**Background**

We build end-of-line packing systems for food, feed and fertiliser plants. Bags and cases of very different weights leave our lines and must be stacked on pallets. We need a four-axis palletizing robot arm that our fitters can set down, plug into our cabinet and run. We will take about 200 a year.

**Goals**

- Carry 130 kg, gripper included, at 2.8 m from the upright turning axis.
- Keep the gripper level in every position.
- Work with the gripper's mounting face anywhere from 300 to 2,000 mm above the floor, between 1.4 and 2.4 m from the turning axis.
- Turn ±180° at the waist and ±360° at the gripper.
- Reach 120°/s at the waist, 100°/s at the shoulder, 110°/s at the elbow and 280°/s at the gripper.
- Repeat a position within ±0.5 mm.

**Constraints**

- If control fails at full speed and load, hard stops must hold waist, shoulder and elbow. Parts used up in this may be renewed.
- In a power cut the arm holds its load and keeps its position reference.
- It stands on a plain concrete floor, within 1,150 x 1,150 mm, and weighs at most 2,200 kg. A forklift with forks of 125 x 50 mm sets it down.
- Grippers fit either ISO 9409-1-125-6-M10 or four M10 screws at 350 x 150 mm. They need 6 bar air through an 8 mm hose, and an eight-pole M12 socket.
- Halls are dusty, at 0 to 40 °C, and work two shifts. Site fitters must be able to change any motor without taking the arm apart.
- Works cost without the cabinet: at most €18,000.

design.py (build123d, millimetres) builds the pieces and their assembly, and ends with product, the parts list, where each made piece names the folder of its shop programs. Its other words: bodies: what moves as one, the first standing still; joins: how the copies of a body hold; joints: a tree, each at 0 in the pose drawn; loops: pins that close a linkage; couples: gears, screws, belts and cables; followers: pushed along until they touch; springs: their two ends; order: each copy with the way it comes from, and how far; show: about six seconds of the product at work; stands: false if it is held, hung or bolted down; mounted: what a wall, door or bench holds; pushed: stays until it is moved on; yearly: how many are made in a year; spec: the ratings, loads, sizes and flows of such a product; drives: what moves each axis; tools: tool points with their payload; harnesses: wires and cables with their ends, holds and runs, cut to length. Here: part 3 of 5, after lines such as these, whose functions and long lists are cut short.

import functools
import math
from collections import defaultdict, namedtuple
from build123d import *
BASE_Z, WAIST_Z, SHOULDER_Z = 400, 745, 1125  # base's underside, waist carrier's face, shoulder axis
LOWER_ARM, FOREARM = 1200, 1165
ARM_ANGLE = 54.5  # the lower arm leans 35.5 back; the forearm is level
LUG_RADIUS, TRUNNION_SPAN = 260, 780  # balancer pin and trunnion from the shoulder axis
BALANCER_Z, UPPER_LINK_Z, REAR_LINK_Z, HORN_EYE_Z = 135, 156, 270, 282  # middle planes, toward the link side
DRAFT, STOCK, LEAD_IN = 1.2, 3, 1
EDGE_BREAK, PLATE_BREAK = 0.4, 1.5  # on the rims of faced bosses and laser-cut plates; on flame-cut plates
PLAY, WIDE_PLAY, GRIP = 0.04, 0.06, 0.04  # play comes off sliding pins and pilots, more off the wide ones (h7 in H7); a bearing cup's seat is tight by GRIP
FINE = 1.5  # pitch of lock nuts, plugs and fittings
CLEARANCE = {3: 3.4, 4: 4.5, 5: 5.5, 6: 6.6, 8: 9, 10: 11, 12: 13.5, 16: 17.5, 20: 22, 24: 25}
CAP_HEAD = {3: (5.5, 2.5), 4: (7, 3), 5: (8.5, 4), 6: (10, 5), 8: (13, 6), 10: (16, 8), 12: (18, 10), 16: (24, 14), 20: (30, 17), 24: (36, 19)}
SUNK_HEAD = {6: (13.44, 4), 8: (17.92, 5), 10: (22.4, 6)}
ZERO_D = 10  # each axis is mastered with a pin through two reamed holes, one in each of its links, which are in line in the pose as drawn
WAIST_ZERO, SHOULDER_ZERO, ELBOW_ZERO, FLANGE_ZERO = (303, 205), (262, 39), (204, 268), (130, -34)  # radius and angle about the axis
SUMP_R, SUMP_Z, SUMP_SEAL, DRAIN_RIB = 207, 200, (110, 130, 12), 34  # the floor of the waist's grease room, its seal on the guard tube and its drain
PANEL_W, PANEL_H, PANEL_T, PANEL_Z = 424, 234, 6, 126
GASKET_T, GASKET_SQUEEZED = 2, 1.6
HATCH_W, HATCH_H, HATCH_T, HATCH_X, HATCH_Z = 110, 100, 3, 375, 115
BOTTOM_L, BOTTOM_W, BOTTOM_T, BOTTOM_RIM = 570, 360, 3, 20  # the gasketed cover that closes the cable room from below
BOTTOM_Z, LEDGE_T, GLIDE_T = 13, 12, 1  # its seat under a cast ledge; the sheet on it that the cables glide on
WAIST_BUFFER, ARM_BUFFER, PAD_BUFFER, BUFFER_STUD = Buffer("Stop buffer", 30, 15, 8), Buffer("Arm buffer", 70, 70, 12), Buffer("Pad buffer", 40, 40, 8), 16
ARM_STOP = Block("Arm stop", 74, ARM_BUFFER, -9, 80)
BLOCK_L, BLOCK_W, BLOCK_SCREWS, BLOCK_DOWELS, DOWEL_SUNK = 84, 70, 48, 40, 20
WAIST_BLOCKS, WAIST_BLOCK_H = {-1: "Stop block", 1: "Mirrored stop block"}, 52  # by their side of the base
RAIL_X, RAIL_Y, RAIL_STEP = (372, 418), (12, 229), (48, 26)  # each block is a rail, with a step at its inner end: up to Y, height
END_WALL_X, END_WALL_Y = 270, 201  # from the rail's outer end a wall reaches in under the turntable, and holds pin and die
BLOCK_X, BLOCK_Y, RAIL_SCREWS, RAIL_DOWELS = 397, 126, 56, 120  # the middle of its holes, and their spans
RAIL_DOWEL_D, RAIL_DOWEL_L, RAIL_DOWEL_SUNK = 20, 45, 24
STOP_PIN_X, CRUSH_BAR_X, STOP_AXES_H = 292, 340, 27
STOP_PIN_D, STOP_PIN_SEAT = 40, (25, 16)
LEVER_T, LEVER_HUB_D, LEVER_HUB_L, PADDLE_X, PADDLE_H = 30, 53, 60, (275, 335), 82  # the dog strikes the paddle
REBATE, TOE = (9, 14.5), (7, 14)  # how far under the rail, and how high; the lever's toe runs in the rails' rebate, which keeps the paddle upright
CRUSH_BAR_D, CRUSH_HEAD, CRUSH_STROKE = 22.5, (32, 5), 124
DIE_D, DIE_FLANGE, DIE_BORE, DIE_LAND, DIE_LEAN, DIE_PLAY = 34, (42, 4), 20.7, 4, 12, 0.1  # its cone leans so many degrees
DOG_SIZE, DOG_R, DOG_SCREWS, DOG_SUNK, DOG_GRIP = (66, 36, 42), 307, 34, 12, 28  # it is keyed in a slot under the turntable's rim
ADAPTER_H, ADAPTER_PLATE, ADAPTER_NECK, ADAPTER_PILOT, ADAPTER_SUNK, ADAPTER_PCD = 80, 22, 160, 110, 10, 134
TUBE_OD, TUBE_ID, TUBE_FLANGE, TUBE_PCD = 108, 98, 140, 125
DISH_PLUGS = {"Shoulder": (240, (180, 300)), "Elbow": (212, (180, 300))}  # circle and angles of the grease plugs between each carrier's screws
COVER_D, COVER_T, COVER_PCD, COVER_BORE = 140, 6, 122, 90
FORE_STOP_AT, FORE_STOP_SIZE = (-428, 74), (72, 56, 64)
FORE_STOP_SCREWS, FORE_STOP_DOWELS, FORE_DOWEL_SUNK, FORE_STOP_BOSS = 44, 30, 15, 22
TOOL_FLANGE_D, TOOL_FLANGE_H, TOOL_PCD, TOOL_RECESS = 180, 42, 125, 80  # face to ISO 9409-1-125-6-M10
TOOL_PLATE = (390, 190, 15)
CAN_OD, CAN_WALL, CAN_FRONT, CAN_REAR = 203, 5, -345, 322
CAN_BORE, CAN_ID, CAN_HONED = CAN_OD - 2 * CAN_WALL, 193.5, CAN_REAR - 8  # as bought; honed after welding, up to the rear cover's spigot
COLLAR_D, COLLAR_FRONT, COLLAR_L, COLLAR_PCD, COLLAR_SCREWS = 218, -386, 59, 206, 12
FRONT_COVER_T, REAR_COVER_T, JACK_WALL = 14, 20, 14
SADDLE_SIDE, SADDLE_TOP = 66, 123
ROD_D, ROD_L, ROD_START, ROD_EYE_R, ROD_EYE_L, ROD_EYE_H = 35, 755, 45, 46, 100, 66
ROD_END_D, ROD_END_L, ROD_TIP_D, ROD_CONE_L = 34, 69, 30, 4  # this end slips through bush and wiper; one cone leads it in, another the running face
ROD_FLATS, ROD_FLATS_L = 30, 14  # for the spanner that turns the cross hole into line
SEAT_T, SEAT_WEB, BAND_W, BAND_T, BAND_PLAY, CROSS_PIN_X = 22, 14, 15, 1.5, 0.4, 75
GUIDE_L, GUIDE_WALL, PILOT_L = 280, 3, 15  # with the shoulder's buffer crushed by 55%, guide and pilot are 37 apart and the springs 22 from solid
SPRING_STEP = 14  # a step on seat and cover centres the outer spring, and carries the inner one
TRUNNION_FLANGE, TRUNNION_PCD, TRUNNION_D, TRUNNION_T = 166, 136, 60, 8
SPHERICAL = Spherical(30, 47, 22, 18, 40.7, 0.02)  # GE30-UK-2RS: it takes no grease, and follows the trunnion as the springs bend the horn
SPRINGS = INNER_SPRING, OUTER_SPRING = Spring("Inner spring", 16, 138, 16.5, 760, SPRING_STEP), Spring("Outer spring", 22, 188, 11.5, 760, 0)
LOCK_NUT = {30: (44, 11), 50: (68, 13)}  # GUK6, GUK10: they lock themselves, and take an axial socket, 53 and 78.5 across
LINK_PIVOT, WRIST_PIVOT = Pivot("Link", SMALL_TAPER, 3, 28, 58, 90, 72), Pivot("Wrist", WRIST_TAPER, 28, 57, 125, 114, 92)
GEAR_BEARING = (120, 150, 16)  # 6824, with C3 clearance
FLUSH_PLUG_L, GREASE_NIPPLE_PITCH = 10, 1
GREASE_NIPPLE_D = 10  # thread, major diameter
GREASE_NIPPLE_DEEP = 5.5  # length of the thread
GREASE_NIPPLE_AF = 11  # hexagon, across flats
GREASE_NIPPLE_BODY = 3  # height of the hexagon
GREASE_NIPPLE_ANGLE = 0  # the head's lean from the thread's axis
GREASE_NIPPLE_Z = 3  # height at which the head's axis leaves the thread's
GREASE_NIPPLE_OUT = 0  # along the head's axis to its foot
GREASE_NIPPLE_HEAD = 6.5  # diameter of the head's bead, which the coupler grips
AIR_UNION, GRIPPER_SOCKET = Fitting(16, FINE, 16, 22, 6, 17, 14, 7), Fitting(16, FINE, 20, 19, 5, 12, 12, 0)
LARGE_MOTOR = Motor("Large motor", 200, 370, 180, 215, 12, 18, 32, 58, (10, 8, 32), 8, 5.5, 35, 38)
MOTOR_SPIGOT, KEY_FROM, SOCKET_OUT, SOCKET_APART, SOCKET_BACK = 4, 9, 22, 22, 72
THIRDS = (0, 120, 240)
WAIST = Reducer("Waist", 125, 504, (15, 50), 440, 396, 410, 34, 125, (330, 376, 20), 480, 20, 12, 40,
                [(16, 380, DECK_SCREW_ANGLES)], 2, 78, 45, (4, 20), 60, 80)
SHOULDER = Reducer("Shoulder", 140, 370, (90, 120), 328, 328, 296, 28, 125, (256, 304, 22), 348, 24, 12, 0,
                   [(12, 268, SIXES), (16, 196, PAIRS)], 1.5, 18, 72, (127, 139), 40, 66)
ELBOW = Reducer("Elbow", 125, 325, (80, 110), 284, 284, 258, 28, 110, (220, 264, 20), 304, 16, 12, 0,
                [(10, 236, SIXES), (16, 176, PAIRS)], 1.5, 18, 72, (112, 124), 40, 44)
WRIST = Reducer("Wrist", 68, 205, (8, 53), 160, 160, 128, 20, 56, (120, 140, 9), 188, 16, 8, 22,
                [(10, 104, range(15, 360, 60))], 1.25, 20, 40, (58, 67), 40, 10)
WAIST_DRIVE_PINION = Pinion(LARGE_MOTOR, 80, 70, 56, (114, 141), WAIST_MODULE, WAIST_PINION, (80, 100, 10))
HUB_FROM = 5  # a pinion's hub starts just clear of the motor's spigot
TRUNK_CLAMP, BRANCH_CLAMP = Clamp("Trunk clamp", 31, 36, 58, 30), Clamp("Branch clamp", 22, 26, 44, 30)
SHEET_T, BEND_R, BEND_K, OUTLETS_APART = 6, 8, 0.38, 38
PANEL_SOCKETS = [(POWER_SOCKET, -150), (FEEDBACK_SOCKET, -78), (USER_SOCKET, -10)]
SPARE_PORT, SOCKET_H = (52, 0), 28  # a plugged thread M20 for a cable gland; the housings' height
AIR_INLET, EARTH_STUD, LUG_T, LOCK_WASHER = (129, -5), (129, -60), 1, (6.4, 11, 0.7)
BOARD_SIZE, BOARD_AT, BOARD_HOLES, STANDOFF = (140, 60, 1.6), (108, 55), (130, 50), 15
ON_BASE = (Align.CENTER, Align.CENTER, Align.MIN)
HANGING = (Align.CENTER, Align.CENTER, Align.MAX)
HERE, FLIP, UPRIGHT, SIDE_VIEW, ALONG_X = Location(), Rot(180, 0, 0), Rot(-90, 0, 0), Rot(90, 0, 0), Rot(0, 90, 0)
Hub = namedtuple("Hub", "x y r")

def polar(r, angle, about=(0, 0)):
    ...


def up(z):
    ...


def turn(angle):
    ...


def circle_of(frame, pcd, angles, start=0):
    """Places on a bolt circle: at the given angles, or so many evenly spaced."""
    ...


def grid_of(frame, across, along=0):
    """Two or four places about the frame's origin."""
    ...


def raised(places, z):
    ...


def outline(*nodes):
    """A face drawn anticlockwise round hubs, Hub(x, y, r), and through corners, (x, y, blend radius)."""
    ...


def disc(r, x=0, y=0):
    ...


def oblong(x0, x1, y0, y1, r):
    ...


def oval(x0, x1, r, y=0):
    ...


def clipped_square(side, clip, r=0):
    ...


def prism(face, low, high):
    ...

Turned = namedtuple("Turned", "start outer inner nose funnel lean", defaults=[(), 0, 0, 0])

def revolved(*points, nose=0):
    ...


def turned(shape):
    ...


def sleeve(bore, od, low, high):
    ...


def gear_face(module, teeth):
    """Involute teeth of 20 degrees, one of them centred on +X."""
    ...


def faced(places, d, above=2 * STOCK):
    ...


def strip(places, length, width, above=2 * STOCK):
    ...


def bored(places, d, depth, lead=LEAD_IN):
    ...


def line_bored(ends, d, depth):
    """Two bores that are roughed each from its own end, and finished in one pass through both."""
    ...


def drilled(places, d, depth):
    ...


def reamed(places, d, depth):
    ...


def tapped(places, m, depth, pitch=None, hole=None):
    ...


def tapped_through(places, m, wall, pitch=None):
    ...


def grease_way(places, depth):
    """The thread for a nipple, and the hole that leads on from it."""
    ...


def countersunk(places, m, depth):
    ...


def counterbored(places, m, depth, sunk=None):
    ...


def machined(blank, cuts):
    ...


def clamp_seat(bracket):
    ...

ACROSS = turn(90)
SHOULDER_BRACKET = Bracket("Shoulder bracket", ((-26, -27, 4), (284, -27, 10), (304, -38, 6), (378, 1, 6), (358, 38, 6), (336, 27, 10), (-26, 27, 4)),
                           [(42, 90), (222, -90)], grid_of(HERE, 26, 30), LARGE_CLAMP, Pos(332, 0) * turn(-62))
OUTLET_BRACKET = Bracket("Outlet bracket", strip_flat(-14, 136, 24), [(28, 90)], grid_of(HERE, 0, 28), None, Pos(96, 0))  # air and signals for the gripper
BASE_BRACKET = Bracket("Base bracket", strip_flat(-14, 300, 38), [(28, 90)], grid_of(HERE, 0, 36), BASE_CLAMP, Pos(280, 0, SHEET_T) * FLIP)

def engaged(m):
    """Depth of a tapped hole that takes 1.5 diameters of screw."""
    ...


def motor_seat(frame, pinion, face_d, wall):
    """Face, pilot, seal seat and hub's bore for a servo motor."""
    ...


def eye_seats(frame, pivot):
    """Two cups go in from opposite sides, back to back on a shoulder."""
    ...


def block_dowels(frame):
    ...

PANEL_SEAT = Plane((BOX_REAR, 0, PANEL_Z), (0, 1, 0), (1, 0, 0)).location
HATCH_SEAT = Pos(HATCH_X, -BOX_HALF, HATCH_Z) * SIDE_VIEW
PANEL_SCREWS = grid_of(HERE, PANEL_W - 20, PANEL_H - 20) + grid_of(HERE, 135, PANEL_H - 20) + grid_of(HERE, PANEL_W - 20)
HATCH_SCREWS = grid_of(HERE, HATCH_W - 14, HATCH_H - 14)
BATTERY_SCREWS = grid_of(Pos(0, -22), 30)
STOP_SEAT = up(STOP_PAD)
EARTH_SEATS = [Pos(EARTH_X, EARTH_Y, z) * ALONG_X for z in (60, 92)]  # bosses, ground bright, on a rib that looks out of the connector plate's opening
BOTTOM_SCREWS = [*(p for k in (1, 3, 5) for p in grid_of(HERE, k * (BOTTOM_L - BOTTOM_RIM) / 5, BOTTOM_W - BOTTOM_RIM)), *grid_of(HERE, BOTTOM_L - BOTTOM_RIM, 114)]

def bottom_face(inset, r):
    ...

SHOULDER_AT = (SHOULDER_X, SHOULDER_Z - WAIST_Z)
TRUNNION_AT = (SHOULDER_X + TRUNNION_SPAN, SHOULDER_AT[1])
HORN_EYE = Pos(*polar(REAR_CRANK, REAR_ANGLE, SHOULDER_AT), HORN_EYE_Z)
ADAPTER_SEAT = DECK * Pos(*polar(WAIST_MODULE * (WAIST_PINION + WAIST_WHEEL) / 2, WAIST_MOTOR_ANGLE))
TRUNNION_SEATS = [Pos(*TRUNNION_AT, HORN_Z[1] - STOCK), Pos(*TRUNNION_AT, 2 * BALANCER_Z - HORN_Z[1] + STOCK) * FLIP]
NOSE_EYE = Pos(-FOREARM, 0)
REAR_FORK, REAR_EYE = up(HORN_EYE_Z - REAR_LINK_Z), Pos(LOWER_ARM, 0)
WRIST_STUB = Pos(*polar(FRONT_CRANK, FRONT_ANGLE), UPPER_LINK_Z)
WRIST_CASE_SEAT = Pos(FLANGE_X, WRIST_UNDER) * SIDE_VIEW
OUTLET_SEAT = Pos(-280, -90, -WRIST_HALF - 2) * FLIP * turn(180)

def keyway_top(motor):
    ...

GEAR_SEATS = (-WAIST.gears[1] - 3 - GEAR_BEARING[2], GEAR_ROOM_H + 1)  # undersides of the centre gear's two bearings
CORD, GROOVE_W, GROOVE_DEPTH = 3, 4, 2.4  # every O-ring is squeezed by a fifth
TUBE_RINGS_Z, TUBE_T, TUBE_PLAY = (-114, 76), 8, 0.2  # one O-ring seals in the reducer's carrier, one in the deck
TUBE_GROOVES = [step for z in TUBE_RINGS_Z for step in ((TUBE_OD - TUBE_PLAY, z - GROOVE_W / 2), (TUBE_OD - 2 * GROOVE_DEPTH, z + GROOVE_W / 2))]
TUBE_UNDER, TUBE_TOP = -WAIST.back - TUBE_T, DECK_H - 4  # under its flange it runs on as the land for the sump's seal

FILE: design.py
GUARD_TUBE = Turned(BASE_Z + SUMP_Z + STOCK - SUMP_SEAL[2] - 1 - WAIST_Z,
                    [(SUMP_SEAL[0], TUBE_UNDER), (TUBE_FLANGE, -WAIST.back), *TUBE_GROOVES, (TUBE_OD - TUBE_PLAY, TUBE_TOP)], [(TUBE_ID, TUBE_TOP)])
TUBE_SCREWS = circle_of(up(TUBE_UNDER) * FLIP, TUBE_PCD, 4, 45)
GUARD_TUBE_CUTS = [drilled(TUBE_SCREWS, CLEARANCE[6], TUBE_T + 1)]


def make_guard_tube():
    return machined(turned(GUARD_TUBE), GUARD_TUBE_CUTS)


ADAPTER_SPIGOT = ADAPTER_SUNK - GROOVE_DEPTH  # its end squeezes an O-ring
ADAPTER_NIPPLE = Pos(0, ADAPTER_NECK / 2, ADAPTER_H - ADAPTER_PLATE - 11) * UPRIGHT  # the waist is greased here, right under the lip of the pinion's seal
ADAPTER_CUTS = [*motor_seat(up(ADAPTER_H), WAIST_DRIVE_PINION, 0, ADAPTER_H + ADAPTER_SPIGOT)[1:],
                *counterbored(circle_of(up(ADAPTER_H - HUB_FROM), ADAPTER_PCD, 6), 10, ADAPTER_H),
                tapped_through(circle_of(up(ADAPTER_H), LARGE_MOTOR.pcd, 4, 45), 12, ADAPTER_PLATE),
                grease_way(ADAPTER_NIPPLE, (ADAPTER_NECK - WAIST_DRIVE_PINION.hub) / 2)]


def adapter_face():
    return clipped_square(LARGE_MOTOR.side, 10)


def make_motor_adapter():
    with BuildPart() as adapter:
        extrude(up(ADAPTER_H - ADAPTER_PLATE) * adapter_face(), ADAPTER_PLATE)
        Cylinder(ADAPTER_NECK / 2, ADAPTER_H - ADAPTER_PLATE, align=ON_BASE)
        Cylinder((ADAPTER_PILOT - WIDE_PLAY) / 2, ADAPTER_SPIGOT, align=HANGING)
    return machined(adapter.part, ADAPTER_CUTS)


FLANGE_NECK_Z = (10, 30)
TOOL_FLANGE = Turned(-4, [(TOOL_FLANGE_D, FLANGE_NECK_Z[0]), (146, FLANGE_NECK_Z[1]), (TOOL_FLANGE_D, TOOL_FLANGE_H)],
                     [(WRIST.out_d, 0), (40, TOOL_FLANGE_H - 6), (TOOL_RECESS, TOOL_FLANGE_H)])
TOOL_SCREWS, TOOL_DOWEL = circle_of(HERE, TOOL_PCD, 6), Pos(*polar(TOOL_PCD / 2, 30))
FLANGE_SCREWS_SUNK = 22
CARRIER_DOWEL, CARRIER_DOWEL_SUNK = turn(45) * Pos(WRIST.outputs[0][1] / 2, 0), 11  # the carrier's rim centres the flange, and a diamond pin only clocks it
TOOL_FLANGE_CUTS = [*counterbored(circle_of(up(TOOL_FLANGE_H), *WRIST.outputs[0][1:]), 10, TOOL_FLANGE_H + 1, FLANGE_SCREWS_SUNK),
                    tapped(raised(TOOL_SCREWS, TOOL_FLANGE_H), 10, engaged(10)), reamed(TOOL_DOWEL * up(TOOL_FLANGE_H), 10, 12), reamed(CARRIER_DOWEL * FLIP, 10, 10)]


def make_tool_flange():
    with BuildPart() as flange:
        add(turned(TOOL_FLANGE))
        rims = flange.edges().filter_by(Plane.XY).group_by(lambda edge: edge.radius)[-1]
        chamfer([rim for rim in rims if round(rim.center().Z) in FLANGE_NECK_Z], EDGE_BREAK)
    return machined(flange.part, TOOL_FLANGE_CUTS)

TOOL_PLATE_CUTS = [drilled(raised(TOOL_SCREWS + grid_of(HERE, 350, 150), TOOL_PLATE[2]), CLEARANCE[10], TOOL_PLATE[2] + 1),
                   reamed(TOOL_DOWEL * FLIP, 10, 10), reamed(Pos(*polar(*FLANGE_ZERO), TOOL_PLATE[2]), ZERO_D, TOOL_PLATE[2] + 1)]


def tool_plate_face():
    length, width, _ = TOOL_PLATE
    with BuildSketch() as plate:
        RectangleRounded(length, width, 5)
        with Locations(*grid_of(HERE, length)):
            RectangleRounded(length - width, width - 80, 12, mode=Mode.SUBTRACT)
        Circle(30, mode=Mode.SUBTRACT)
    return plate.face()


def make_tool_plate():
    with BuildPart() as plate:
        extrude(tool_plate_face(), TOOL_PLATE[2])
        chamfer(plate.edges().filter_by(Plane.XY), EDGE_BREAK)
    return machined(plate.part, TOOL_PLATE_CUTS)


SHOULDER_BRACKET_SEAT = up(COVER_T) * turn(93)
COVER_CUTS = [countersunk(circle_of(up(COVER_T), COVER_PCD, 4, 45), 6, COVER_T + 1),
              tapped_through([SHOULDER_BRACKET_SEAT * p for p in SHOULDER_BRACKET.screws], 6, COVER_T)]


def make_shoulder_cover():
    with BuildPart() as cover:
        Cylinder(COVER_D / 2, COVER_T, align=ON_BASE)
    return machined(cover.part, COVER_CUTS)


# ================================================================ balancer; Z runs rearward along the can
COVER_FRONT, SPRING_FRONT, SPRING_PILOT = COLLAR_FRONT - FRONT_COVER_T, COLLAR_FRONT + 3, INNER_SPRING.outer - 2 * INNER_SPRING.wire - 4
STEP_D, GUIDE_FROM = OUTER_SPRING.outer - 2 * OUTER_SPRING.wire - 1, SPRING_FRONT + SPRING_STEP
ROD_BUSH, ROD_WIPER = (ROD_D, 39, 30), (ROD_D, 45, 7)
SEAT_FROM_PIN = ROD_START + ROD_L + 3
LUG_AT = polar(LUG_RADIUS, ARM_ANGLE - 90, SHOULDER_AT)
BALANCER_SPAN = math.dist(LUG_AT, TRUNNION_AT)
SPRING_FITTED = math.floor(10 * (SEAT_FROM_PIN - BALANCER_SPAN - SPRING_FRONT)) / 10
CAN_COLLAR = Turned(COLLAR_FRONT, [(COLLAR_D, COLLAR_FRONT + COLLAR_L)], [(CAN_ID, CAN_FRONT), (CAN_OD + 0.6, COLLAR_FRONT + COLLAR_L)])
CAN_COLLAR_CUTS = [tapped(circle_of(up(COLLAR_FRONT) * FLIP, COLLAR_PCD, COLLAR_SCREWS), 6, 15)]
FRONT_COVER = Turned(COVER_FRONT, [(COLLAR_D, COLLAR_FRONT), (CAN_ID - 0.3, SPRING_FRONT), (STEP_D, GUIDE_FROM), (SPRING_PILOT - 2 * GUIDE_WALL - 0.6, GUIDE_FROM + 24)],
                     [(ROD_WIPER[1], COVER_FRONT + ROD_WIPER[2]), (ROD_BUSH[1], COVER_FRONT + ROD_WIPER[2] + ROD_BUSH[2]), (ROD_D + 1, GUIDE_FROM + 24)], funnel=12)
FRONT_COVER_CUTS = [drilled(circle_of(up(COVER_FRONT) * FLIP, COLLAR_PCD, COLLAR_SCREWS), CLEARANCE[6], FRONT_COVER_T + 1)]
SPRING_GUIDE_CUTS = [drilled([turn(a) * Pos(0, SPRING_PILOT / 2, 10) * UPRIGHT for a in THIRDS], 8, GUIDE_WALL + 1)]  # for its plug welds
CAN_END = CAN_REAR + REAR_COVER_T + 3
REAR_COVER = Turned(CAN_REAR - 6, [(CAN_BORE - 0.6, CAN_REAR), (CAN_OD, CAN_REAR + REAR_COVER_T), (138, CAN_END)], [(130, CAN_END - JACK_WALL), (0, CAN_END)], nose=18)
CAN_NIPPLE = Pos(0, 78, CAN_REAR + REAR_COVER_T)
REAR_COVER_CUTS = [grease_way(CAN_NIPPLE, REAR_COVER_T + 7), tapped_through(up(CAN_END), 16, JACK_WALL, FINE)]  # the plugged thread takes the fitter's jack screw
BAND_Z, BAND_SEAT, SEAT_D = ((SEAT_T - BAND_W) / 2, (SEAT_T + BAND_W) / 2), CAN_ID - BAND_PLAY - 2 * BAND_T, CAN_ID - BAND_PLAY - 1.2
# With the arm upright the seat stops 11 short of the rear cover; off the robot its own face rests there.
SPRING_SEAT = Turned(-SPRING_STEP - PILOT_L, [(SPRING_PILOT, -SPRING_STEP), (STEP_D, 0), (SEAT_D, BAND_Z[0] - 0.1), (BAND_SEAT, BAND_Z[1] + 0.1), (SEAT_D, SEAT_T)],
                     [(ROD_D, -3), (CLEARANCE[20], SEAT_WEB), (34, SEAT_T)])
SPRING_SEAT_CUTS = [drilled(circle_of(up(SEAT_T), 68, 2), 10, SEAT_T - SPRING_SEAT.start + 1)]  # the air passes from one side to the other
CROSS_PIN = Pos(CROSS_PIN_X, 0, LINK_PIVOT.eye)  # at full stretch 65 MPa in shear, and 68 in the rod beside it
ROD_END_R = (ROD_END_D - PLAY) / 2
ROD_END = [(ROD_TIP_D / 2, 0), (ROD_END_R, ROD_CONE_L), (ROD_END_R, ROD_END_L), (ROD_D / 2, ROD_END_L + ROD_CONE_L)]  # radius, Z
ROD_CUTS = [tapped(up(ROD_L), 20, engaged(20)), reamed(Pos(ROD_D / 2, 0, CROSS_PIN_X - ROD_START) * ALONG_X, 16, ROD_D + 1)]
ROD_EYE_CUTS = [*eye_seats(HERE, LINK_PIVOT), reamed(CROSS_PIN, 16, 2 * LINK_PIVOT.eye + 1), bored(ALONG_X * up(ROD_EYE_L), ROD_END_D, ROD_EYE_L - ROD_START)]
SPHERICAL_Z, SPHERICAL_ROOM = SADDLE_TOP - SPHERICAL.ring / 2, (SPHERICAL.width - SPHERICAL.ring) / 2 + 0.5  # the inner ring stands out on both sides, and has play
SADDLE_CUTS = [bored(up(SADDLE_TOP), SPHERICAL.od - SPHERICAL.grip, SPHERICAL.ring), bored(up(SADDLE_TOP - SPHERICAL.ring), SPHERICAL.od - 5, SPHERICAL_ROOM, 0)]
TRUNNION_SHOULDER = SADDLE_TOP + SPHERICAL_ROOM - (TRUNNION_SEATS[0].position.Z - BALANCER_Z)
TRUNNION = Turned(TRUNNION_SHOULDER - SPHERICAL.width, [(SPHERICAL.bore - 0.01, TRUNNION_SHOULDER), (TRUNNION_D - PLAY, 0), (TRUNNION_FLANGE, TRUNNION_T), (86, TRUNNION_T + 3)])
TRUNNION_CUTS = [countersunk(circle_of(up(TRUNNION_T), TRUNNION_PCD, 6, 30), 8, TRUNNION_T + 1)]


def make_can_tube():
    with BuildPart() as tube:
        add(sleeve(CAN_BORE, CAN_OD, CAN_FRONT, CAN_REAR))
        add(prism(disc(CAN_ID / 2), CAN_FRONT, CAN_HONED), mode=Mode.SUBTRACT)
    return tube.part


def make_can_collar():
    return machined(turned(CAN_COLLAR), CAN_COLLAR_CUTS)


def make_front_cover():
    return machined(turned(FRONT_COVER), FRONT_COVER_CUTS)


def make_rear_cover():
    return machined(turned(REAR_COVER), REAR_COVER_CUTS)


def make_spring_guide():
    """Keeps the slender inner spring from buckling."""
    return machined(sleeve(SPRING_PILOT - 2 * GUIDE_WALL, SPRING_PILOT, 0, GUIDE_L), SPRING_GUIDE_CUTS)


def make_spring_seat():
    return machined(turned(SPRING_SEAT), SPRING_SEAT_CUTS)


def make_guide_band():
    return sleeve(BAND_SEAT, BAND_SEAT + 2 * BAND_T, *BAND_Z)


def make_trunnion():
    return machined(turned(TRUNNION), TRUNNION_CUTS)


def fitted_length(spring):
    return round(SPRING_FITTED - 2 * spring.step, 1)


def make_spring(spring):
    return sleeve(spring.outer - 2 * spring.wire, spring.outer, 0, fitted_length(spring))


def rod_blank():
    return revolved((0, 0), *ROD_END, (ROD_D / 2, ROD_L), (0, ROD_L))


def make_drawbar():
    with BuildPart() as rod:
        add(rod_blank())
        with Locations(*grid_of(up(ROD_END_L), ROD_FLATS + ROD_D)):
            Box(ROD_D, ROD_D, ROD_FLATS_L, align=HANGING, mode=Mode.SUBTRACT)
    return machined(rod.part, ROD_CUTS)


def rod_eye_face():
    return outline(Hub(0, 0, ROD_EYE_R), (40, -ROD_EYE_H / 2, 40), (ROD_EYE_L, -ROD_EYE_H / 2, 4), (ROD_EYE_L, ROD_EYE_H / 2, 4), (40, ROD_EYE_H / 2, 40))


def make_rod_eye():
    with BuildPart() as eye:
        extrude(rod_eye_face(), LINK_PIVOT.eye, both=True)
    return machined(eye.part, ROD_EYE_CUTS)


def saddle_blank():
    with BuildPart() as saddle:
        Box(SADDLE_SIDE, SADDLE_SIDE, SADDLE_TOP, align=ON_BASE)
        Cylinder(CAN_OD / 2, SADDLE_SIDE, rotation=(0, 90, 0), mode=Mode.SUBTRACT)
    return saddle.part


def make_saddle():
    return machined(saddle_blank(), SADDLE_CUTS)


# ================================================================ stops
BOTH_WAYS = (1, -1)
FORE_STOP_CUTS = [*counterbored(grid_of(up(FORE_STOP_SIZE[2]), FORE_STOP_SCREWS), 12, FORE_STOP_SIZE[2] + 1),  # the blow's tilt pulls each screw with 33 kN
                  reamed(grid_of(FLIP, 0, FORE_STOP_DOWELS), 12, FORE_DOWEL_SUNK + 1)]
LEVER_CUTS = [line_bored(raised([HERE, FLIP], LEVER_HUB_L / 2), STOP_PIN_D, LEVER_HUB_L / 2 + 1)]
PIN_SHOULDER, PIN_END_D = END_WALL_Y - 0.5, STOP_PIN_SEAT[0] - 0.1  # the pin floats between the two blocks
PIN_END = END_WALL_Y + STOP_PIN_SEAT[1] - 1
STOP_PIN = Turned(-PIN_END, [(PIN_END_D, -PIN_SHOULDER), (STOP_PIN_D - 2 * PLAY, PIN_SHOULDER), (PIN_END_D, PIN_END)])
# Die and bar are drawn from the end wall's inner face. The bar's cone seats in the die's, and both end flush with the block's side.
DIE_START = END_WALL_Y - RAIL_Y[1]
STOP_DIE = Turned(DIE_START, [(DIE_D + GRIP, 0), DIE_FLANGE], [(DIE_BORE, DIE_START + DIE_LAND), (CRUSH_BAR_D + DIE_PLAY, DIE_FLANGE[1])], lean=DIE_LEAN)
CRUSH_NOSE, CRUSH_END = DIE_START + DIE_LAND - DIE_PLAY / 2 / math.tan(math.radians(DIE_LEAN)), DIE_FLANGE[1] + CRUSH_STROKE + CRUSH_HEAD[1]
CRUSH_BAR = Turned(DIE_START, [(DIE_BORE - DIE_PLAY, CRUSH_NOSE), (CRUSH_BAR_D, CRUSH_END - CRUSH_HEAD[1]), (CRUSH_HEAD[0], CRUSH_END)], lean=DIE_LEAN)
CRUSH_BAR_CUTS = [tapped(up(CRUSH_END), WAIST_BUFFER.stud, BUFFER_STUD + 3)]
LEVER_TRAVEL = END_WALL_Y - CRUSH_END - WAIST_BUFFER.length - LEVER_T / 2  # from the middle to either buffer
DOG_CUTS = counterbored(grid_of(up(DOG_SIZE[2]), DOG_SCREWS), 12, DOG_SIZE[2] + 1, DOG_SIZE[2] - DOG_GRIP)


def block_face(length, width):
    return oblong(-length / 2, length / 2, -width / 2, width / 2, 5)


def buffer_places(stop, toward):
    """toward: the ways, along Y, in which the block's buffers look."""
    return [Pos(stop.buffer_x, side * BLOCK_W / 2, stop.height / 2) * Rot(-90 * side, 0, 0) for side in toward]


def stop_block_cuts(stop, toward):
    """A hardened dowel takes the blow, and two screws its tilt."""
    return [*counterbored(grid_of(up(stop.height), BLOCK_SCREWS), 16, stop.height + 1), block_dowels(FLIP),
            tapped(buffer_places(stop, toward), stop.buffer.stud, BUFFER_STUD + 3)]


def make_arm_stop():
    with BuildPart() as block:
        extrude(block_face(BLOCK_L, BLOCK_W), ARM_STOP.height)
    return machined(block.part, stop_block_cuts(ARM_STOP, BOTH_WAYS))


def waist_block_face(side):
    """The block is drawn as it stands on the base's pad."""
    (front, rear), (inner, outer) = RAIL_X, RAIL_Y
    corners = [(front, inner, 2), (rear, inner, 5), (rear, outer, 5), (END_WALL_X, outer, 3), (END_WALL_X, END_WALL_Y, 2), (front, END_WALL_Y, 11)]
    return outline(*[(x, side * y, r) for x, y, r in corners[::side]])


def end_wall_place(x, side):
    """On the end wall's inner face, looking at the other block."""
    return Pos(x, side * END_WALL_Y, STOP_AXES_H) * Rot(90 * side, 0, 0)


def waist_block_cuts(side):
    """The inner dowel takes the blow, the diamond pin its turning, and two screws its tilt."""
    holes, (step_y, step_h), rebate_l = Pos(BLOCK_X, side * BLOCK_Y), RAIL_STEP, END_WALL_Y - DIE_FLANGE[1]
    return [strip(Pos(sum(RAIL_X) / 2, side * step_y / 2, step_h), RAIL_X[1] - RAIL_X[0] + 44, step_y, WAIST_BLOCK_H),
            strip(Pos(RAIL_X[0] + REBATE[0] - 12, side * rebate_l / 2, REBATE[1]) * FLIP, 24, rebate_l, REBATE[1]),
            *counterbored(grid_of(holes * up(WAIST_BLOCK_H), 0, RAIL_SCREWS), 16, WAIST_BLOCK_H + 1),
            reamed(grid_of(holes * FLIP, 0, RAIL_DOWELS), RAIL_DOWEL_D, RAIL_DOWEL_L - RAIL_DOWEL_SUNK + 1),
            bored(end_wall_place(CRUSH_BAR_X, side) * up(DIE_START) * FLIP, DIE_D, 1 - DIE_START, 0.5), reamed(end_wall_place(STOP_PIN_X, side), *STOP_PIN_SEAT)]


def make_stop_block(side):
    with BuildPart() as block:
        extrude(waist_block_face(side), WAIST_BLOCK_H)
        chamfer(block.edges().group_by(Axis.Z)[-1], EDGE_BREAK)
    return machined(block.part, waist_block_cuts(side))


def make_stop_die():
    return turned(STOP_DIE)


def make_crush_bar():
    return machined(turned(CRUSH_BAR), CRUSH_BAR_CUTS)


def dog_faces():
    """Its key, and its head, whose round ends bear on the lever's flat paddle at any angle of the waist."""
    length, width = DOG_SIZE[0], DOG_SIZE[1] - 0.2
    return block_face(length, width), oval((width - length) / 2, (length - width) / 2, width / 2)


def dog_blank():
    with BuildPart() as dog:
        for face, height in zip(dog_faces(), (DOG_SUNK, DOG_SIZE[2])):
            extrude(face, height)
    return dog.part


def make_stop_dog():
    return machined(dog_blank(), DOG_CUTS)


def make_stop_pin():
    return turned(STOP_PIN)


def make_forearm_stop():
    with BuildPart() as block:
        extrude(block_face(*FORE_STOP_SIZE[:2]), FORE_STOP_SIZE[2])
    return machined(block.part, FORE_STOP_CUTS)


def lever_face():
    """Seen along its pin, and drawn from that pin's axis: hub, toe, the flank that meets the buffers, and the paddle."""
    sole, tip = STOP_AXES_H - LEVER_HUB_D / 2, RAIL_X[0] + TOE[0]
    corners = [(tip, sole, 2), (tip, TOE[1], 2), (RAIL_X[0] - TOE[0], TOE[1], 11), (PADDLE_X[1], PADDLE_H, 6), (PADDLE_X[0], PADDLE_H, 6)]
    return outline(Hub(0, 0, LEVER_HUB_D / 2), *[(x - STOP_PIN_X, z - STOP_AXES_H, r) for x, z, r in corners])


def lever_blank():
    with BuildPart() as lever:
        extrude(lever_face(), LEVER_T / 2, both=True)
        Cylinder(LEVER_HUB_D / 2, LEVER_HUB_L)
    return lever.part


def make_stop_lever():
    return machined(lever_blank(), LEVER_CUTS)


# ================================================================ connector plate, battery hatch, bottom cover and feedback board
BASE_BRACKET_SEAT = Pos(50, -78) * ACROSS * FLIP
BOARD_SEAT = Pos(*BOARD_AT) * FLIP
PANEL_CUTS = [tapped_through([p for socket, x in PANEL_SOCKETS for p in grid_of(Pos(x, 0, PANEL_T), 32, socket.holes)], 4, PANEL_T),
              tapped_through([Pos(*EARTH_STUD) * FLIP] + [BASE_BRACKET_SEAT * p for p in BASE_BRACKET.screws], 6, PANEL_T),
              drilled(grid_of(Pos(*BOARD_AT, PANEL_T), *BOARD_HOLES), CLEARANCE[3], PANEL_T + 1), tapped_through(Pos(*SPARE_PORT, PANEL_T), 20, PANEL_T, FINE)]


def cover_face(width, height, screws, m, rim=0):
    """A plate with its screw holes; with a rim, the gasket under it."""
    with BuildSketch() as plate:
        RectangleRounded(width, height, 5)
        if rim:
            RectangleRounded(width - 2 * rim, height - 2 * rim, 8, mode=Mode.SUBTRACT)
        with Locations(*screws):
            Circle(CLEARANCE[m] / 2, mode=Mode.SUBTRACT)
    return plate.face()


def panel_face():
    with BuildSketch() as plate:
        add(cover_face(PANEL_W, PANEL_H, PANEL_SCREWS, 6))
        for socket, x in PANEL_SOCKETS:
            with Locations((x, 0)):
                RectangleRounded(35, socket.holes - 18, 2, mode=Mode.SUBTRACT)  # panel cut-out for housings of size B, EN 175301-801
        with Locations(AIR_INLET):
            Circle(8.25, mode=Mode.SUBTRACT)
    return plate.face()


def hatch_face():
    return cover_face(HATCH_W, HATCH_H, HATCH_SCREWS + BATTERY_SCREWS, 4)


def panel_gasket_face():
    return cover_face(PANEL_W, PANEL_H, PANEL_SCREWS, 6, 20)


def hatch_gasket_face():
    return cover_face(HATCH_W, HATCH_H, HATCH_SCREWS, 4, 14)


def bottom_cover_face():
    return cover_face(BOTTOM_L, BOTTOM_W, BOTTOM_SCREWS, 6)


def bottom_gasket_face():
    return cover_face(BOTTOM_L, BOTTOM_W, BOTTOM_SCREWS, 6, BOTTOM_RIM)


def glide_sheet_face():
    return bottom_face(BOTTOM_RIM + 2, 8)


def plate_of(face, thickness):
    with BuildPart() as plate:
        extrude(face, thickness)
    return plate.part


def make_connector_plate():
    with BuildPart() as plate:
        extrude(panel_face(), PANEL_T)
        chamfer([edge for face in plate.faces().filter_by(Axis.Z) for edge in face.outer_wire().edges()], EDGE_BREAK)
    return machined(plate.part, PANEL_CUTS)


def make_battery_hatch():
    return plate_of(hatch_face(), HATCH_T)


def make_plate_gasket():
    return plate_of(panel_gasket_face(), GASKET_T)


def make_hatch_gasket():
    return plate_of(hatch_gasket_face(), GASKET_T)


def make_bottom_cover():
    return plate_of(bottom_cover_face(), BOTTOM_T)


def make_bottom_gasket():
    return plate_of(bottom_gasket_face(), GASKET_T)


def make_glide_sheet():
    return plate_of(glide_sheet_face(), GLIDE_T)


def make_feedback_board():
    with BuildPart() as board:
        Box(*BOARD_SIZE, align=ON_BASE)
        with Locations(*grid_of(HERE, *BOARD_HOLES)):
            Hole(1.6)
    return board.part


# ================================================================ bought: servo motors, flange on Z = 0, shaft toward -Z, sockets toward +X
def motor_zones(motor):
    """Where the winding, the rear bearing, the brake and the encoder lie along the motor."""
    return [(round(a * motor.length), round(b * motor.length)) for a, b in ((0.12, 0.6), (0.63, 0.68), (0.7, 0.82), (0.84, 0.94))]


def motor_mouths(motor):
    """The power and the feedback socket, which both look toward the flange."""
    return [Pos(motor.side / 2 + SOCKET_OUT, side * SOCKET_APART, motor.length - SOCKET_BACK) * FLIP for side in (1, -1)]


def key_place(motor):
    width, height, length = motor.key
    return Pos(keyway_top(motor) - 0.3 - height, 0, -KEY_FROM - length / 2) * ALONG_X


def make_motor_housing(motor):
    winding, bearing, brake, _ = motor_zones(motor)
    with BuildPart() as housing:
        extrude(clipped_square(motor.side, 0.2 * motor.side, 5), motor.length - 8)
        with Locations(*circle_of(up(motor.flange), motor.pcd + 6, 4, 45)):  # flutes for the key
            Cylinder(CAP_HEAD[motor.screw][0] / 2 + 6, motor.length, align=ON_BASE, mode=Mode.SUBTRACT)
        with Locations(*[turn(a) * Pos(motor.side / 2, y * motor.side, motor.flange) for a in (90, 180, 270) for y in (-0.24, 0.24)]):
            Box(3, 3, motor.length, align=ON_BASE, mode=Mode.SUBTRACT)
        extrude(clipped_square(motor.side, 0.05 * motor.side, 3), motor.flange)
        Cylinder((motor.pilot - PLAY) / 2, MOTOR_SPIGOT, align=HANGING)
        for mouth, d in zip(motor_mouths(motor), (28, 21)):  # angled M23 and M17 sockets
            with Locations(mouth):
                Cylinder(d / 2, 44, align=HANGING)
            with Locations(mouth * Pos(-SOCKET_OUT / 2, 0, -28)):
                Box(SOCKET_OUT + 1, d - 2, 26)
        add([prism(disc(0.42 * motor.side), motor.flange + 4, bearing[0]), prism(disc(0.42 * motor.side), brake[0], motor.length),
             prism(disc(motor.shaft + 4), 4, brake[0]), prism(disc(motor.shaft / 2 + 0.5), -MOTOR_SPIGOT, 4)], mode=Mode.SUBTRACT)
    return machined(housing.part, [drilled(circle_of(up(motor.flange), motor.pcd, 4, 45), CLEARANCE[motor.screw], motor.flange + 1)])


def make_motor_stator(motor):
    low, high = motor_zones(motor)[0]
    with BuildPart() as stator:
        add(sleeve(0.52 * motor.side, 0.84 * motor.side, low + 14, high - 14))
        add(sleeve(0.56 * motor.side, 0.76 * motor.side, low, high))  # end windings
    return stator.part


def make_motor_rotor(motor):
    winding, _, _, encoder = motor_zones(motor)
    with BuildPart() as rotor:
        add(turned(Turned(-motor.shaft_l, [(motor.shaft - 0.02, 4), (motor.shaft + 3, winding[0] + 14), (0.5 * motor.side, winding[1] - 14),
                                           (motor.shaft + 3, encoder[0] - 2), (10, encoder[1] - 6)])))
        add(key_place(motor) * make_key(motor), mode=Mode.SUBTRACT)
    return machined(rotor.part, motor_rotor_cuts(motor))


def motor_rotor_cuts(motor):
    return [tapped(FLIP * up(motor.shaft_l), motor.end_screw, 19)]


def make_motor_bearing(motor):
    return ball_race(motor.shaft + 3.06, 2 * motor.shaft + 8, motor.flange - 2)


def make_motor_brake(motor):
    low, high = motor_zones(motor)[2]
    with BuildPart() as brake:
        add(sleeve(motor.shaft + 4, 0.72 * motor.side, low, high))
        add(sleeve(0.6 * motor.side, motor.side, high - 12, high - 6), mode=Mode.SUBTRACT)  # the lining between its two plates
    return brake.part


def make_motor_encoder(motor):
    _, _, brake, (low, high) = motor_zones(motor)
    with BuildPart() as encoder:
        add(sleeve(10.1, 58, low, high))
        add(sleeve(50, 58, brake[1], low))
    return encoder.part


def make_motor_cover(motor):
    with BuildPart() as cover:
        extrude(up(motor.length - 8) * clipped_square(0.88 * motor.side, 0.26 * motor.side, 12), 8)
        fillet(cover.edges().group_by(Axis.Z)[-1], 4)
    return cover.part


def make_key(motor):
    width, height, length = motor.key
    with BuildPart() as key:
        with BuildSketch():
            SlotOverall(length, width)
        extrude(amount=height)
    return key.part


# ================================================================ bought: cycloidal reducers, the carrier's face on Z = 0
def crank_places(unit):
    """The three crankshafts, each with its wheel in mesh with a sun that has a tooth on +X."""
    reach = unit.module * (unit.sun + unit.wheel) / 2
    return [Pos(*polar(reach, a)) * turn(a * (1 + unit.sun / unit.wheel) + 180 + 180 / unit.wheel) for a in (60, 180, 300)]


def crank_r(unit):
    return round(unit.race[0] / 16)


def race_levels(unit):
    """Undersides of the two main bearings; the discs lie between them."""
    return -unit.back, -unit.head - unit.race[2]


def disc_t(unit):
    low, high = race_levels(unit)
    return (high - low - unit.race[2]) / 2 - 1


def pin_circle_r(unit):
    return unit.race[1] / 2 - 4


def carrier_posts(unit, room=0):
    reach = 0.3 * unit.race[0] + 20 * (unit is WAIST)
    return [prism(disc(0.11 * unit.race[0] + room, *polar(reach, a)), -unit.back, -unit.head) for a in THIRDS]


def case_screws(unit):
    return circle_of(up(-unit.flange[0] - (unit.screw + 1) * bool(unit.notch)), unit.pcd, unit.count)


def case_ring_z(unit):
    return -unit.flange[1] - 8


def make_reducer_case(unit):
    top, (front, back) = min(10, unit.flange[0]), unit.flange
    low, high = race_levels(unit)
    pilot_end = min(back + 20, unit.length)
    with BuildPart() as case:
        add([prism(disc(unit.flange_d / 2), -back, -front), prism(disc((unit.pilot - WIDE_PLAY) / 2), -pilot_end, -top)])
        if unit is WAIST:
            add(prism(disc(unit.tail / 2), -unit.length, -pilot_end))
        add(up(case_ring_z(unit)) * sleeve(unit.pilot - 2 * GROOVE_DEPTH, unit.pilot + 1, -GROOVE_W / 2, GROOVE_W / 2), mode=Mode.SUBTRACT)
        add([prism(disc(unit.out_d / 2 + 6), -unit.head, 0), prism(disc(unit.race[1] / 2), high, -unit.head),
             prism(disc(unit.race[1] / 2), -unit.length, low + unit.race[2]), prism(disc(pin_circle_r(unit)), low, high)], mode=Mode.SUBTRACT)
        if unit is ELBOW:  # a lip round the spur wheels retains the rear bearing
            add(sleeve(unit.module * (unit.sun + 2 * unit.wheel + 4), unit.race[1], -unit.length, low))
        with Locations(*circle_of(up(low + unit.race[2]), 2 * pin_circle_r(unit), unit.pins)):  # ring pins
            Cylinder(crank_r(unit) / 4, high - low - unit.race[2], align=ON_BASE)
    notches = [faced(case_screws(unit), unit.notch, unit.screw + 1)] if unit.notch else []
    return machined(case.part, [*notches, drilled(case_screws(unit), CLEARANCE[unit.screw], back - front)])


def carrier_cuts(unit):
    tube = [tapped(circle_of(FLIP * up(unit.back), TUBE_PCD, 4, 45), 6, 14)] if unit is WAIST else []
    ways = [drilled(circle_of(HERE, *DISH_PLUGS[unit.name]), 6, unit.head + unit.race[2])] if unit.name in DISH_PLUGS else []  # for grease; the face is set with flange sealant
    return tube + ways + [tapped(circle_of(HERE, pcd, angles), m, unit.head - 2, hole=unit.head - 1.5) for m, pcd, angles in unit.outputs]


WAIST_RING_D = 356


def make_reducer_carrier(unit):
    low, high = race_levels(unit)
    with BuildPart() as carrier:
        add([prism(disc((unit.out_d - WIDE_PLAY) / 2), 0.5 - unit.head, 0), prism(disc(unit.race[0] / 2 + 4), -unit.head, -1), prism(disc(unit.race[0] / 2), high, -unit.head),
             prism(disc(unit.race[0] / 2), low, low + unit.race[2]), *carrier_posts(unit)])
        add([p * prism(disc(crank_r(unit) + 0.03), low, 4 - unit.head) for p in crank_places(unit)], mode=Mode.SUBTRACT)
        if unit is WAIST:  # hollow, with the spur wheels in a recess of its face
            add([prism(disc(173), -unit.gears[1] - 2, 0), prism(disc(GEAR_BEARING[1] / 2), GEAR_SEATS[0], 0), prism(disc(TUBE_OD / 2), low, 0),
                 sleeve(WAIST_RING_D - GROOVE_W, WAIST_RING_D + GROOVE_W, -GROOVE_DEPTH, 0),
                 *[p * prism(disc(crank_r(unit) + 0.03), -unit.head, 0) for p in crank_places(unit)]], mode=Mode.SUBTRACT)
        else:
            add(prism(disc(crank_r(unit)), low, high), mode=Mode.SUBTRACT)
    return machined(carrier.part, carrier_cuts(unit) + [reamed(CARRIER_DOWEL, 10, 12)] * (unit is WRIST))


def make_reducer_crank(unit):
    with BuildPart() as crank:
        extrude(up(-unit.gears[1]) * gear_face(unit.module, unit.wheel), unit.gears[1] - unit.gears[0])
        add(prism(disc(crank_r(unit)), min(-unit.gears[0], 2 - unit.back), max(-unit.gears[1], 3.9 - unit.head)))
    return crank.part


def make_reducer_disc(unit):
    """One lobe fewer than the ring has pins; drawn on centre and clear of the pins"""
    tip = pin_circle_r(unit) - crank_r(unit) / 4 - 0.5
    pitch, lobe = 360 / (unit.pins - 1), crank_r(unit) / 10
    with BuildPart() as plate:
        with BuildSketch():
            with BuildLine():
                for k in range(2 * (unit.pins - 1)):
                    ThreePointArc(polar(tip - lobe, k * pitch / 2), polar(tip - 2 * lobe * (k % 2), (k + 0.5) * pitch / 2), polar(tip - lobe, (k + 1) * pitch / 2))
            make_face()
            Circle(TUBE_OD / 2 + 6 if unit is WAIST else crank_r(unit), mode=Mode.SUBTRACT)
            with Locations(*crank_places(unit)):
                Circle(crank_r(unit) + 0.03, mode=Mode.SUBTRACT)
        extrude(amount=disc_t(unit))
        add([up(unit.back - 1) * post for post in carrier_posts(unit, 2)], mode=Mode.SUBTRACT)
    return plate.part


def make_reducer_bearing(unit):
    return ball_race(unit.race[0] + 0.06, *unit.race[1:])


def make_reducer_seal(unit):
    return make_seal(unit.out_d - 0.8, unit.out_d + 12, 7)


# ================================================================ bought: bearings and seals
def ball_race(bore, od, width):
    """Both rings of a ball bearing, joined by the track of its balls."""
    middle, depth = (bore + od) / 2, (od - bore) / 6
    with BuildPart() as bearing:
        add(sleeve(bore, od, 0, width))
        add([sleeve(middle - depth, middle + depth, z, z + width / 4) for z in (0, 0.75 * width)], mode=Mode.SUBTRACT)
    return bearing.part


def raceway(taper, z):
    return taper.od / 2 - 1.6 - (taper.cup - z) * math.tan(math.radians(14))


def make_taper_cup(taper):
    r = taper.od / 2
    return revolved((raceway(taper, 0), 0), (r - 1, 0), (r, 1), (r, taper.cup), (raceway(taper, taper.cup), taper.cup))


def make_taper_cone(taper):
    """The inner ring with the envelope of its rollers."""
    r = taper.bore / 2
    return revolved((r, 0), (r + 3, 0), (r + 3, 2), (raceway(taper, 1) - 0.04, 1), (raceway(taper, taper.cup) - 0.04, taper.cup),
                    (r + 6, taper.cup + 1.5), (r + 6, taper.width), (r + 1, taper.width), (r, taper.width - 1))


def make_gear_bearing_outer():
    bore, od, width = GEAR_BEARING
    return turned(Turned(0, [(od, width)], [(od - 9, 4), (od - 6, width - 4), (od - 9, width)]))


def make_gear_bearing_inner():
    bore, od, width = GEAR_BEARING
    return turned(Turned(0, [(bore + 9, 4.04), (od - 6.08, width - 4.04), (bore + 9, width)], [(bore, width)]))


def make_spherical_outer():
    with BuildPart() as ring:
        Cylinder(SPHERICAL.od / 2, SPHERICAL.ring)
        Sphere(SPHERICAL.ball / 2 + PLAY, mode=Mode.SUBTRACT)
    return ring.part

def make_spherical_inner():
    with BuildPart() as ring:
        Sphere(SPHERICAL.ball / 2)
        add(sleeve(SPHERICAL.bore, SPHERICAL.od, -SPHERICAL.width / 2, SPHERICAL.width / 2), mode=Mode.INTERSECT)
    return ring.part


def make_rod_bush():
    return sleeve(ROD_BUSH[0] + 0.08, ROD_BUSH[1] + GRIP, 0, ROD_BUSH[2])


def make_seal(shaft, od, width):
    """A lip seal, its air side on Z = 0, as it is before the shaft spreads its lip and the bore grips its rim."""
    r, h = shaft / 2 - 0.4, (od - shaft) / 2 + 0.5
    section = ((0.25, 0), (1, 0), (1, 1), (0.74, 1), (0.72, 0.28), (0.36, 0.28), (0.42, 0.92), (0.25, 0.95), (0, 0.72), (0.2, 0.28))
    return revolved(*[(r + a * h, b * width) for a, b in section])


RING_BORE = {"Waist": WAIST_RING_D - CORD, "Waist case": WAIST.pilot - 5, "Tube": TUBE_OD - 5, **{unit.name: unit.pilot - 5 for unit in (SHOULDER, ELBOW, WRIST)}}


def make_o_ring(bore):
    with BuildPart() as ring:
        Torus((bore + CORD) / 2, CORD / 2)
    return ring.part


def make_grommet():
    return turned(Turned(-16, [(TUBE_ID + 1, 0), (TUBE_OD, 5)], [(TUBE_ID - 8, 5)]))


def make_tube_cap():
    """Closes the guard tube round the cables, against dust and water from the deck."""
    return turned(Turned(-12, [(TUBE_ID + 1, 0), (TUBE_OD - 1, 2.5)], [(TUBE_ID - 8, -2), (TRUNK_CLAMP.bore + 3, 2.5)]))


def make_lock_nut(m):
    od, height = LOCK_NUT[m]
    with BuildPart() as nut:
        add(revolved((m / 2, 0), (m / 2 + 5, 0), (od / 2, 2), (od / 2, height), (m / 2, height)))
        with PolarLocations(od / 2, 4):
            Box(4, 5, height, align=ON_BASE, mode=Mode.SUBTRACT)
    return nut.part


# ================================================================ bought: fasteners and fittings
def hexagon(flats, low, high):
    return prism(outline(*[(*polar(flats / math.sqrt(3), a), 0) for a in range(0, 360, 60)]), low, high)


def make_screw(m, length):
    head, key = CAP_HEAD[m]
    with BuildPart() as screw:
        add(revolved((0, -length), (m / 2 - 0.6, -length), (m / 2, 0.6 - length), (m / 2, 0), (head / 2, 0), (head / 2, 0.9 * m), (head / 2 - 0.09 * m, m), (0, m)))
        add(hexagon(key, 0.45 * m, m), mode=Mode.SUBTRACT)
    return screw.part


def make_sunk_screw(m, length):
    head, key = SUNK_HEAD[m]
    with BuildPart() as screw:
        add(revolved((0, -length), (m / 2 - 0.6, -length), (m / 2, 0.6 - length), (m / 2, (m - head) / 2), (head / 2, 0), (0, 0)))
        add(hexagon(key, -0.45 * m, 0), mode=Mode.SUBTRACT)
    return screw.part


def make_nut(m, flats, height):
    with BuildPart() as nut:
        add(hexagon(flats, 0, height))
        Hole(m / 2)
    return nut.part


def make_dowel(d, length, over=0.012):
    return turned(Turned(0, [(d + over, length)]))  # m6, driven into H7


def make_grooved_pin(d, length):
    """The ridges beside its three grooves keep it in its hole; they are drawn as an even oversize"""
    return make_dowel(d, length, 0.08)


def make_diamond_pin(d, length, shank):
    """The partner of a round dowel: its head bears only across X, the line between them, so the two holes' distance may stray."""
    with BuildPart() as pin:
        add(make_dowel(d, length, 0.03 if d > 10 else 0.024))  # its shank is p6, and stays behind when the joint is parted
        with BuildSketch(Plane.XY.offset(shank)):
            Circle(d)
            Polygon((0.42 * d, 0), (0, 0.66 * d), (-0.42 * d, 0), (0, -0.66 * d), align=None, mode=Mode.SUBTRACT)
        extrude(amount=length, mode=Mode.SUBTRACT)
        add(sleeve(d - PLAY, 2 * d, shank, length), mode=Mode.SUBTRACT)
    return pin.part


def make_plug():
    with BuildPart() as plug:
        add(turned(Turned(-12, [(12, 0), (17, 3)])))
        add(hexagon(6, -4, 3), mode=Mode.SUBTRACT)
    return plug.part


def make_blanking_plug():
    with BuildPart() as plug:
        add(turned(Turned(-PANEL_T, [(20, 0), (26, 12)])))
        add(hexagon(8, 6, 12), mode=Mode.SUBTRACT)
    return plug.part


def make_flush_plug():
    """Its taper thread is drawn parallel"""
    with BuildPart() as plug:
        add(turned(Turned(-FLUSH_PLUG_L, [(16, 0)])))
        add(hexagon(8, -5, 0), mode=Mode.SUBTRACT)
    return plug.part


def make_grease_nipple_nipple():
    lean = math.radians(GREASE_NIPPLE_ANGLE)
    along = (math.sin(lean), 0, math.cos(lean))
    with BuildPart() as nipple:
        Cylinder(GREASE_NIPPLE_D / 2, GREASE_NIPPLE_DEEP, align=(Align.CENTER, Align.CENTER, Align.MAX))
        chamfer(nipple.edges().group_by(Axis.Z)[0], 0.6)
        with BuildSketch():
            RegularPolygon(GREASE_NIPPLE_AF / 2, 6, major_radius=False, rotation=30)  # a flat faces +x
        extrude(amount=GREASE_NIPPLE_BODY)
        with BuildSketch(Plane(origin=(0, 0, GREASE_NIPPLE_Z), x_dir=(along[2], 0, -along[0]), z_dir=(0, -1, 0))):  # half the head
            f = GREASE_NIPPLE_OUT
            Polygon((0, 0), (3, 0), (3, f), (2.45, f + 1.4), (2.45, f + 2.8), (GREASE_NIPPLE_HEAD / 2, f + 3.8), (GREASE_NIPPLE_HEAD / 2, f + 4.9), (1.6, f + 7.5), (0, f + 7.5), align=None)
        revolve(axis=Axis((0, 0, GREASE_NIPPLE_Z), along))
        with Locations(Plane(origin=(0, 0, GREASE_NIPPLE_Z), x_dir=(along[2], 0, -along[0]), z_dir=along).offset(GREASE_NIPPLE_OUT + 7.5)):
            Cylinder(1, 1, mode=Mode.SUBTRACT)
            with Locations((0, 0, -0.9)):
                Sphere(0.9)  # the ball that closes it
        with Locations((0, 0, -GREASE_NIPPLE_DEEP)):
            Cylinder(1.25, GREASE_NIPPLE_DEEP + GREASE_NIPPLE_Z, align=(Align.CENTER, Align.CENTER, Align.MIN), mode=Mode.SUBTRACT)
    return nipple.part


def make_fitting(size):
    """A screw-in fitting: thread, hexagon and nose."""
    with BuildPart() as fitting:
        add(turned(Turned(-size.length, [(size.m, size.head), (size.nose, size.head + size.nose_l)])))
        add(hexagon(size.flats, 0, size.head))
        if size.bore:
            Hole(size.bore / 2)
    return fitting.part


M12_DEPTH, M12_INSERT = 9, 8.2
M12_CONTACTS = [HERE, *circle_of(HERE, 5.5, range(45, 360, 45))]


def make_gripper_socket():
    """A feed-through to IEC 61076-2-101, M12 x 1, A-coded: the harness plugs onto the pins in its nose, the gripper into the socket in its other end."""
    mouth, tip = -GRIPPER_SOCKET.length, GRIPPER_SOCKET.head + GRIPPER_SOCKET.nose_l
    with BuildPart() as socket:
        add(make_fitting(GRIPPER_SOCKET))
        add([sleeve(M12_INSERT, 12, mouth, mouth + M12_DEPTH), prism(disc(M12_INSERT / 2 + 0.1), tip - M12_DEPTH, tip)], mode=Mode.SUBTRACT)
        with Locations(*raised(M12_CONTACTS, mouth)):
            Cylinder(0.5, M12_DEPTH, align=ON_BASE, mode=Mode.SUBTRACT)
        with Locations(Pos(M12_INSERT / 2, 0, mouth)):
            Box(2, 1.5, M12_DEPTH, align=ON_BASE, mode=Mode.SUBTRACT)
        with Locations(*raised([*M12_CONTACTS, Pos(M12_INSERT / 2, 0)], tip - M12_DEPTH)):  # eight pins and the key
            Cylinder(0.4, 6, align=ON_BASE)
    return socket.part


def make_buffer(size):
    with BuildPart() as buffer:
        Cylinder(size.d / 2, size.length, align=ON_BASE)
        Cylinder(size.stud / 2, BUFFER_STUD, align=HANGING)
    return buffer.part


CLAMP_EAR = 19


def make_clamp(clamp):
    """It grips along X, and is screwed down through two ears; its two halves are drawn as one"""
    r = clamp.bore / 2 + 5
    with BuildPart() as body:
        extrude(oblong(-clamp.width / 2, clamp.width / 2, -clamp.screws / 2 - 7, clamp.screws / 2 + 7, 4), CLAMP_EAR)
        with BuildSketch(Plane.YZ):
            add(outline((-r, 0, 0), (r, 0, 0), Hub(0, clamp.height, r)))
        extrude(amount=clamp.width / 2, both=True)
        with Locations(up(clamp.height) * ALONG_X):
            Cylinder(clamp.bore / 2, clamp.width, mode=Mode.SUBTRACT)
    return machined(body.part, [drilled(grid_of(up(CLAMP_EAR), 0, clamp.screws), CLEARANCE[6], CLAMP_EAR)])


INSERT_BACK = 14


def make_socket(socket):
    """A bulkhead housing with its insert and two locking levers."""
    with BuildPart() as housing:
        with BuildSketch():
            RectangleRounded(43, socket.length, 4)
        extrude(amount=4)
        with BuildSketch():
            RectangleRounded(43, socket.holes - 10, 5)
        extrude(amount=SOCKET_H)
        with Locations(up(18)):
            Box(35, socket.holes - 18, 10, align=ON_BASE, mode=Mode.SUBTRACT)
            Box(27, socket.holes - 32, 16, align=ON_BASE)
        Box(34, socket.holes - 20, INSERT_BACK, align=HANGING)
        with Locations(up(34)), GridLocations(*socket.contacts):
            Cylinder(1.5, 8, align=HANGING, mode=Mode.SUBTRACT)
        for end in (0, 180):
            lever = turn(end) * Pos(0, socket.holes / 2 - 26, 14) * Rot(22, 0, 0)
            with Locations(lever * Pos(-22.5, 18), lever * Pos(22.5, 18)):
                Box(3, 46, 12)
            with Locations(lever * Pos(0, 40)):
                Box(48, 4, 12)
    return machined(housing.part, [drilled(grid_of(up(4), 32, socket.holes), CLEARANCE[4], 4)])


def make_socket_cover(socket):
    """The levers hold it on the housing until the cabinet's cable is plugged in."""
    with BuildPart() as cover:
        with BuildSketch(Plane.XY.offset(SOCKET_H)):
            RectangleRounded(41, socket.holes - 10, 5)
        extrude(amount=15)
        fillet(cover.edges().group_by(Axis.Z)[-1], 3)
        with Locations(up(SOCKET_H)):
            Box(35, socket.holes - 18, 12, align=ON_BASE, mode=Mode.SUBTRACT)
    return cover.part


BATTERY_T = 20
BATTERY_CUTS = [tapped(grid_of(FLIP * Pos(0, -22), 30), 4, 12)]


def make_battery():
    with BuildPart() as pack:
        with BuildSketch():
            RectangleRounded(54, 60, 4)
        extrude(amount=BATTERY_T)
    return machined(pack.part, BATTERY_CUTS)


# ================================================================ where everything goes, in the order of assembly
BASE = up(BASE_Z)
LEVER = BASE * STOP_SEAT * Pos(STOP_PIN_X, 0, STOP_AXES_H) * SIDE_VIEW
TABLE = up(WAIST_Z) * SIDE_VIEW
ARM = TABLE * Pos(*SHOULDER_AT) * turn(ARM_ANGLE)
FORE = CRANK = TABLE * Pos(*polar(LOWER_ARM, ARM_ANGLE, SHOULDER_AT))
HAND = FORE * NOSE_EYE
REAR_LINK = TABLE * HORN_EYE * REAR_FORK.inverse() * turn(ARM_ANGLE)
UPPER_LINK = CRANK * WRIST_STUB
CAN_PIVOT = TABLE * Pos(*TRUNNION_AT, BALANCER_Z) * turn(math.degrees(math.atan2(TRUNNION_AT[1] - LUG_AT[1], TRUNNION_AT[0] - LUG_AT[0])))
CAN, ROD_EYE = CAN_PIVOT * ALONG_X, CAN_PIVOT * Pos(-BALANCER_SPAN, 0)
ROD = ROD_EYE * ALONG_X
PANEL, HATCH = BASE * PANEL_SEAT * up(GASKET_SQUEEZED), BASE * HATCH_SEAT * up(GASKET_SQUEEZED)
EARTH_LUGS = [PANEL * Pos(*EARTH_STUD) * FLIP * turn(-90), *[BASE * seat * turn(-90) for seat in EARTH_SEATS]]  # on bare metal; the lead leaves along X
FLANGE = HAND * WRIST_CASE_SEAT * up(WRIST.flange[1])
TOOL_POINT = FLANGE * up(TOOL_FLANGE_H + TOOL_PLATE[2])
OUTLETS = grid_of(HAND * OUTLET_SEAT * clamp_seat(OUTLET_BRACKET), OUTLETS_APART)

Drive = namedtuple("Drive", "joint unit carrier_at case_body carrier_body motor motor_at motor_body pinion gear")
AXIS_1 = Drive("waist", WAIST, up(WAIST_Z), "frame", "turntable", LARGE_MOTOR, TABLE * ADAPTER_SEAT * up(ADAPTER_H) * turn(180), "turntable", WAIST_DRIVE_PINION, "Waist pinion")
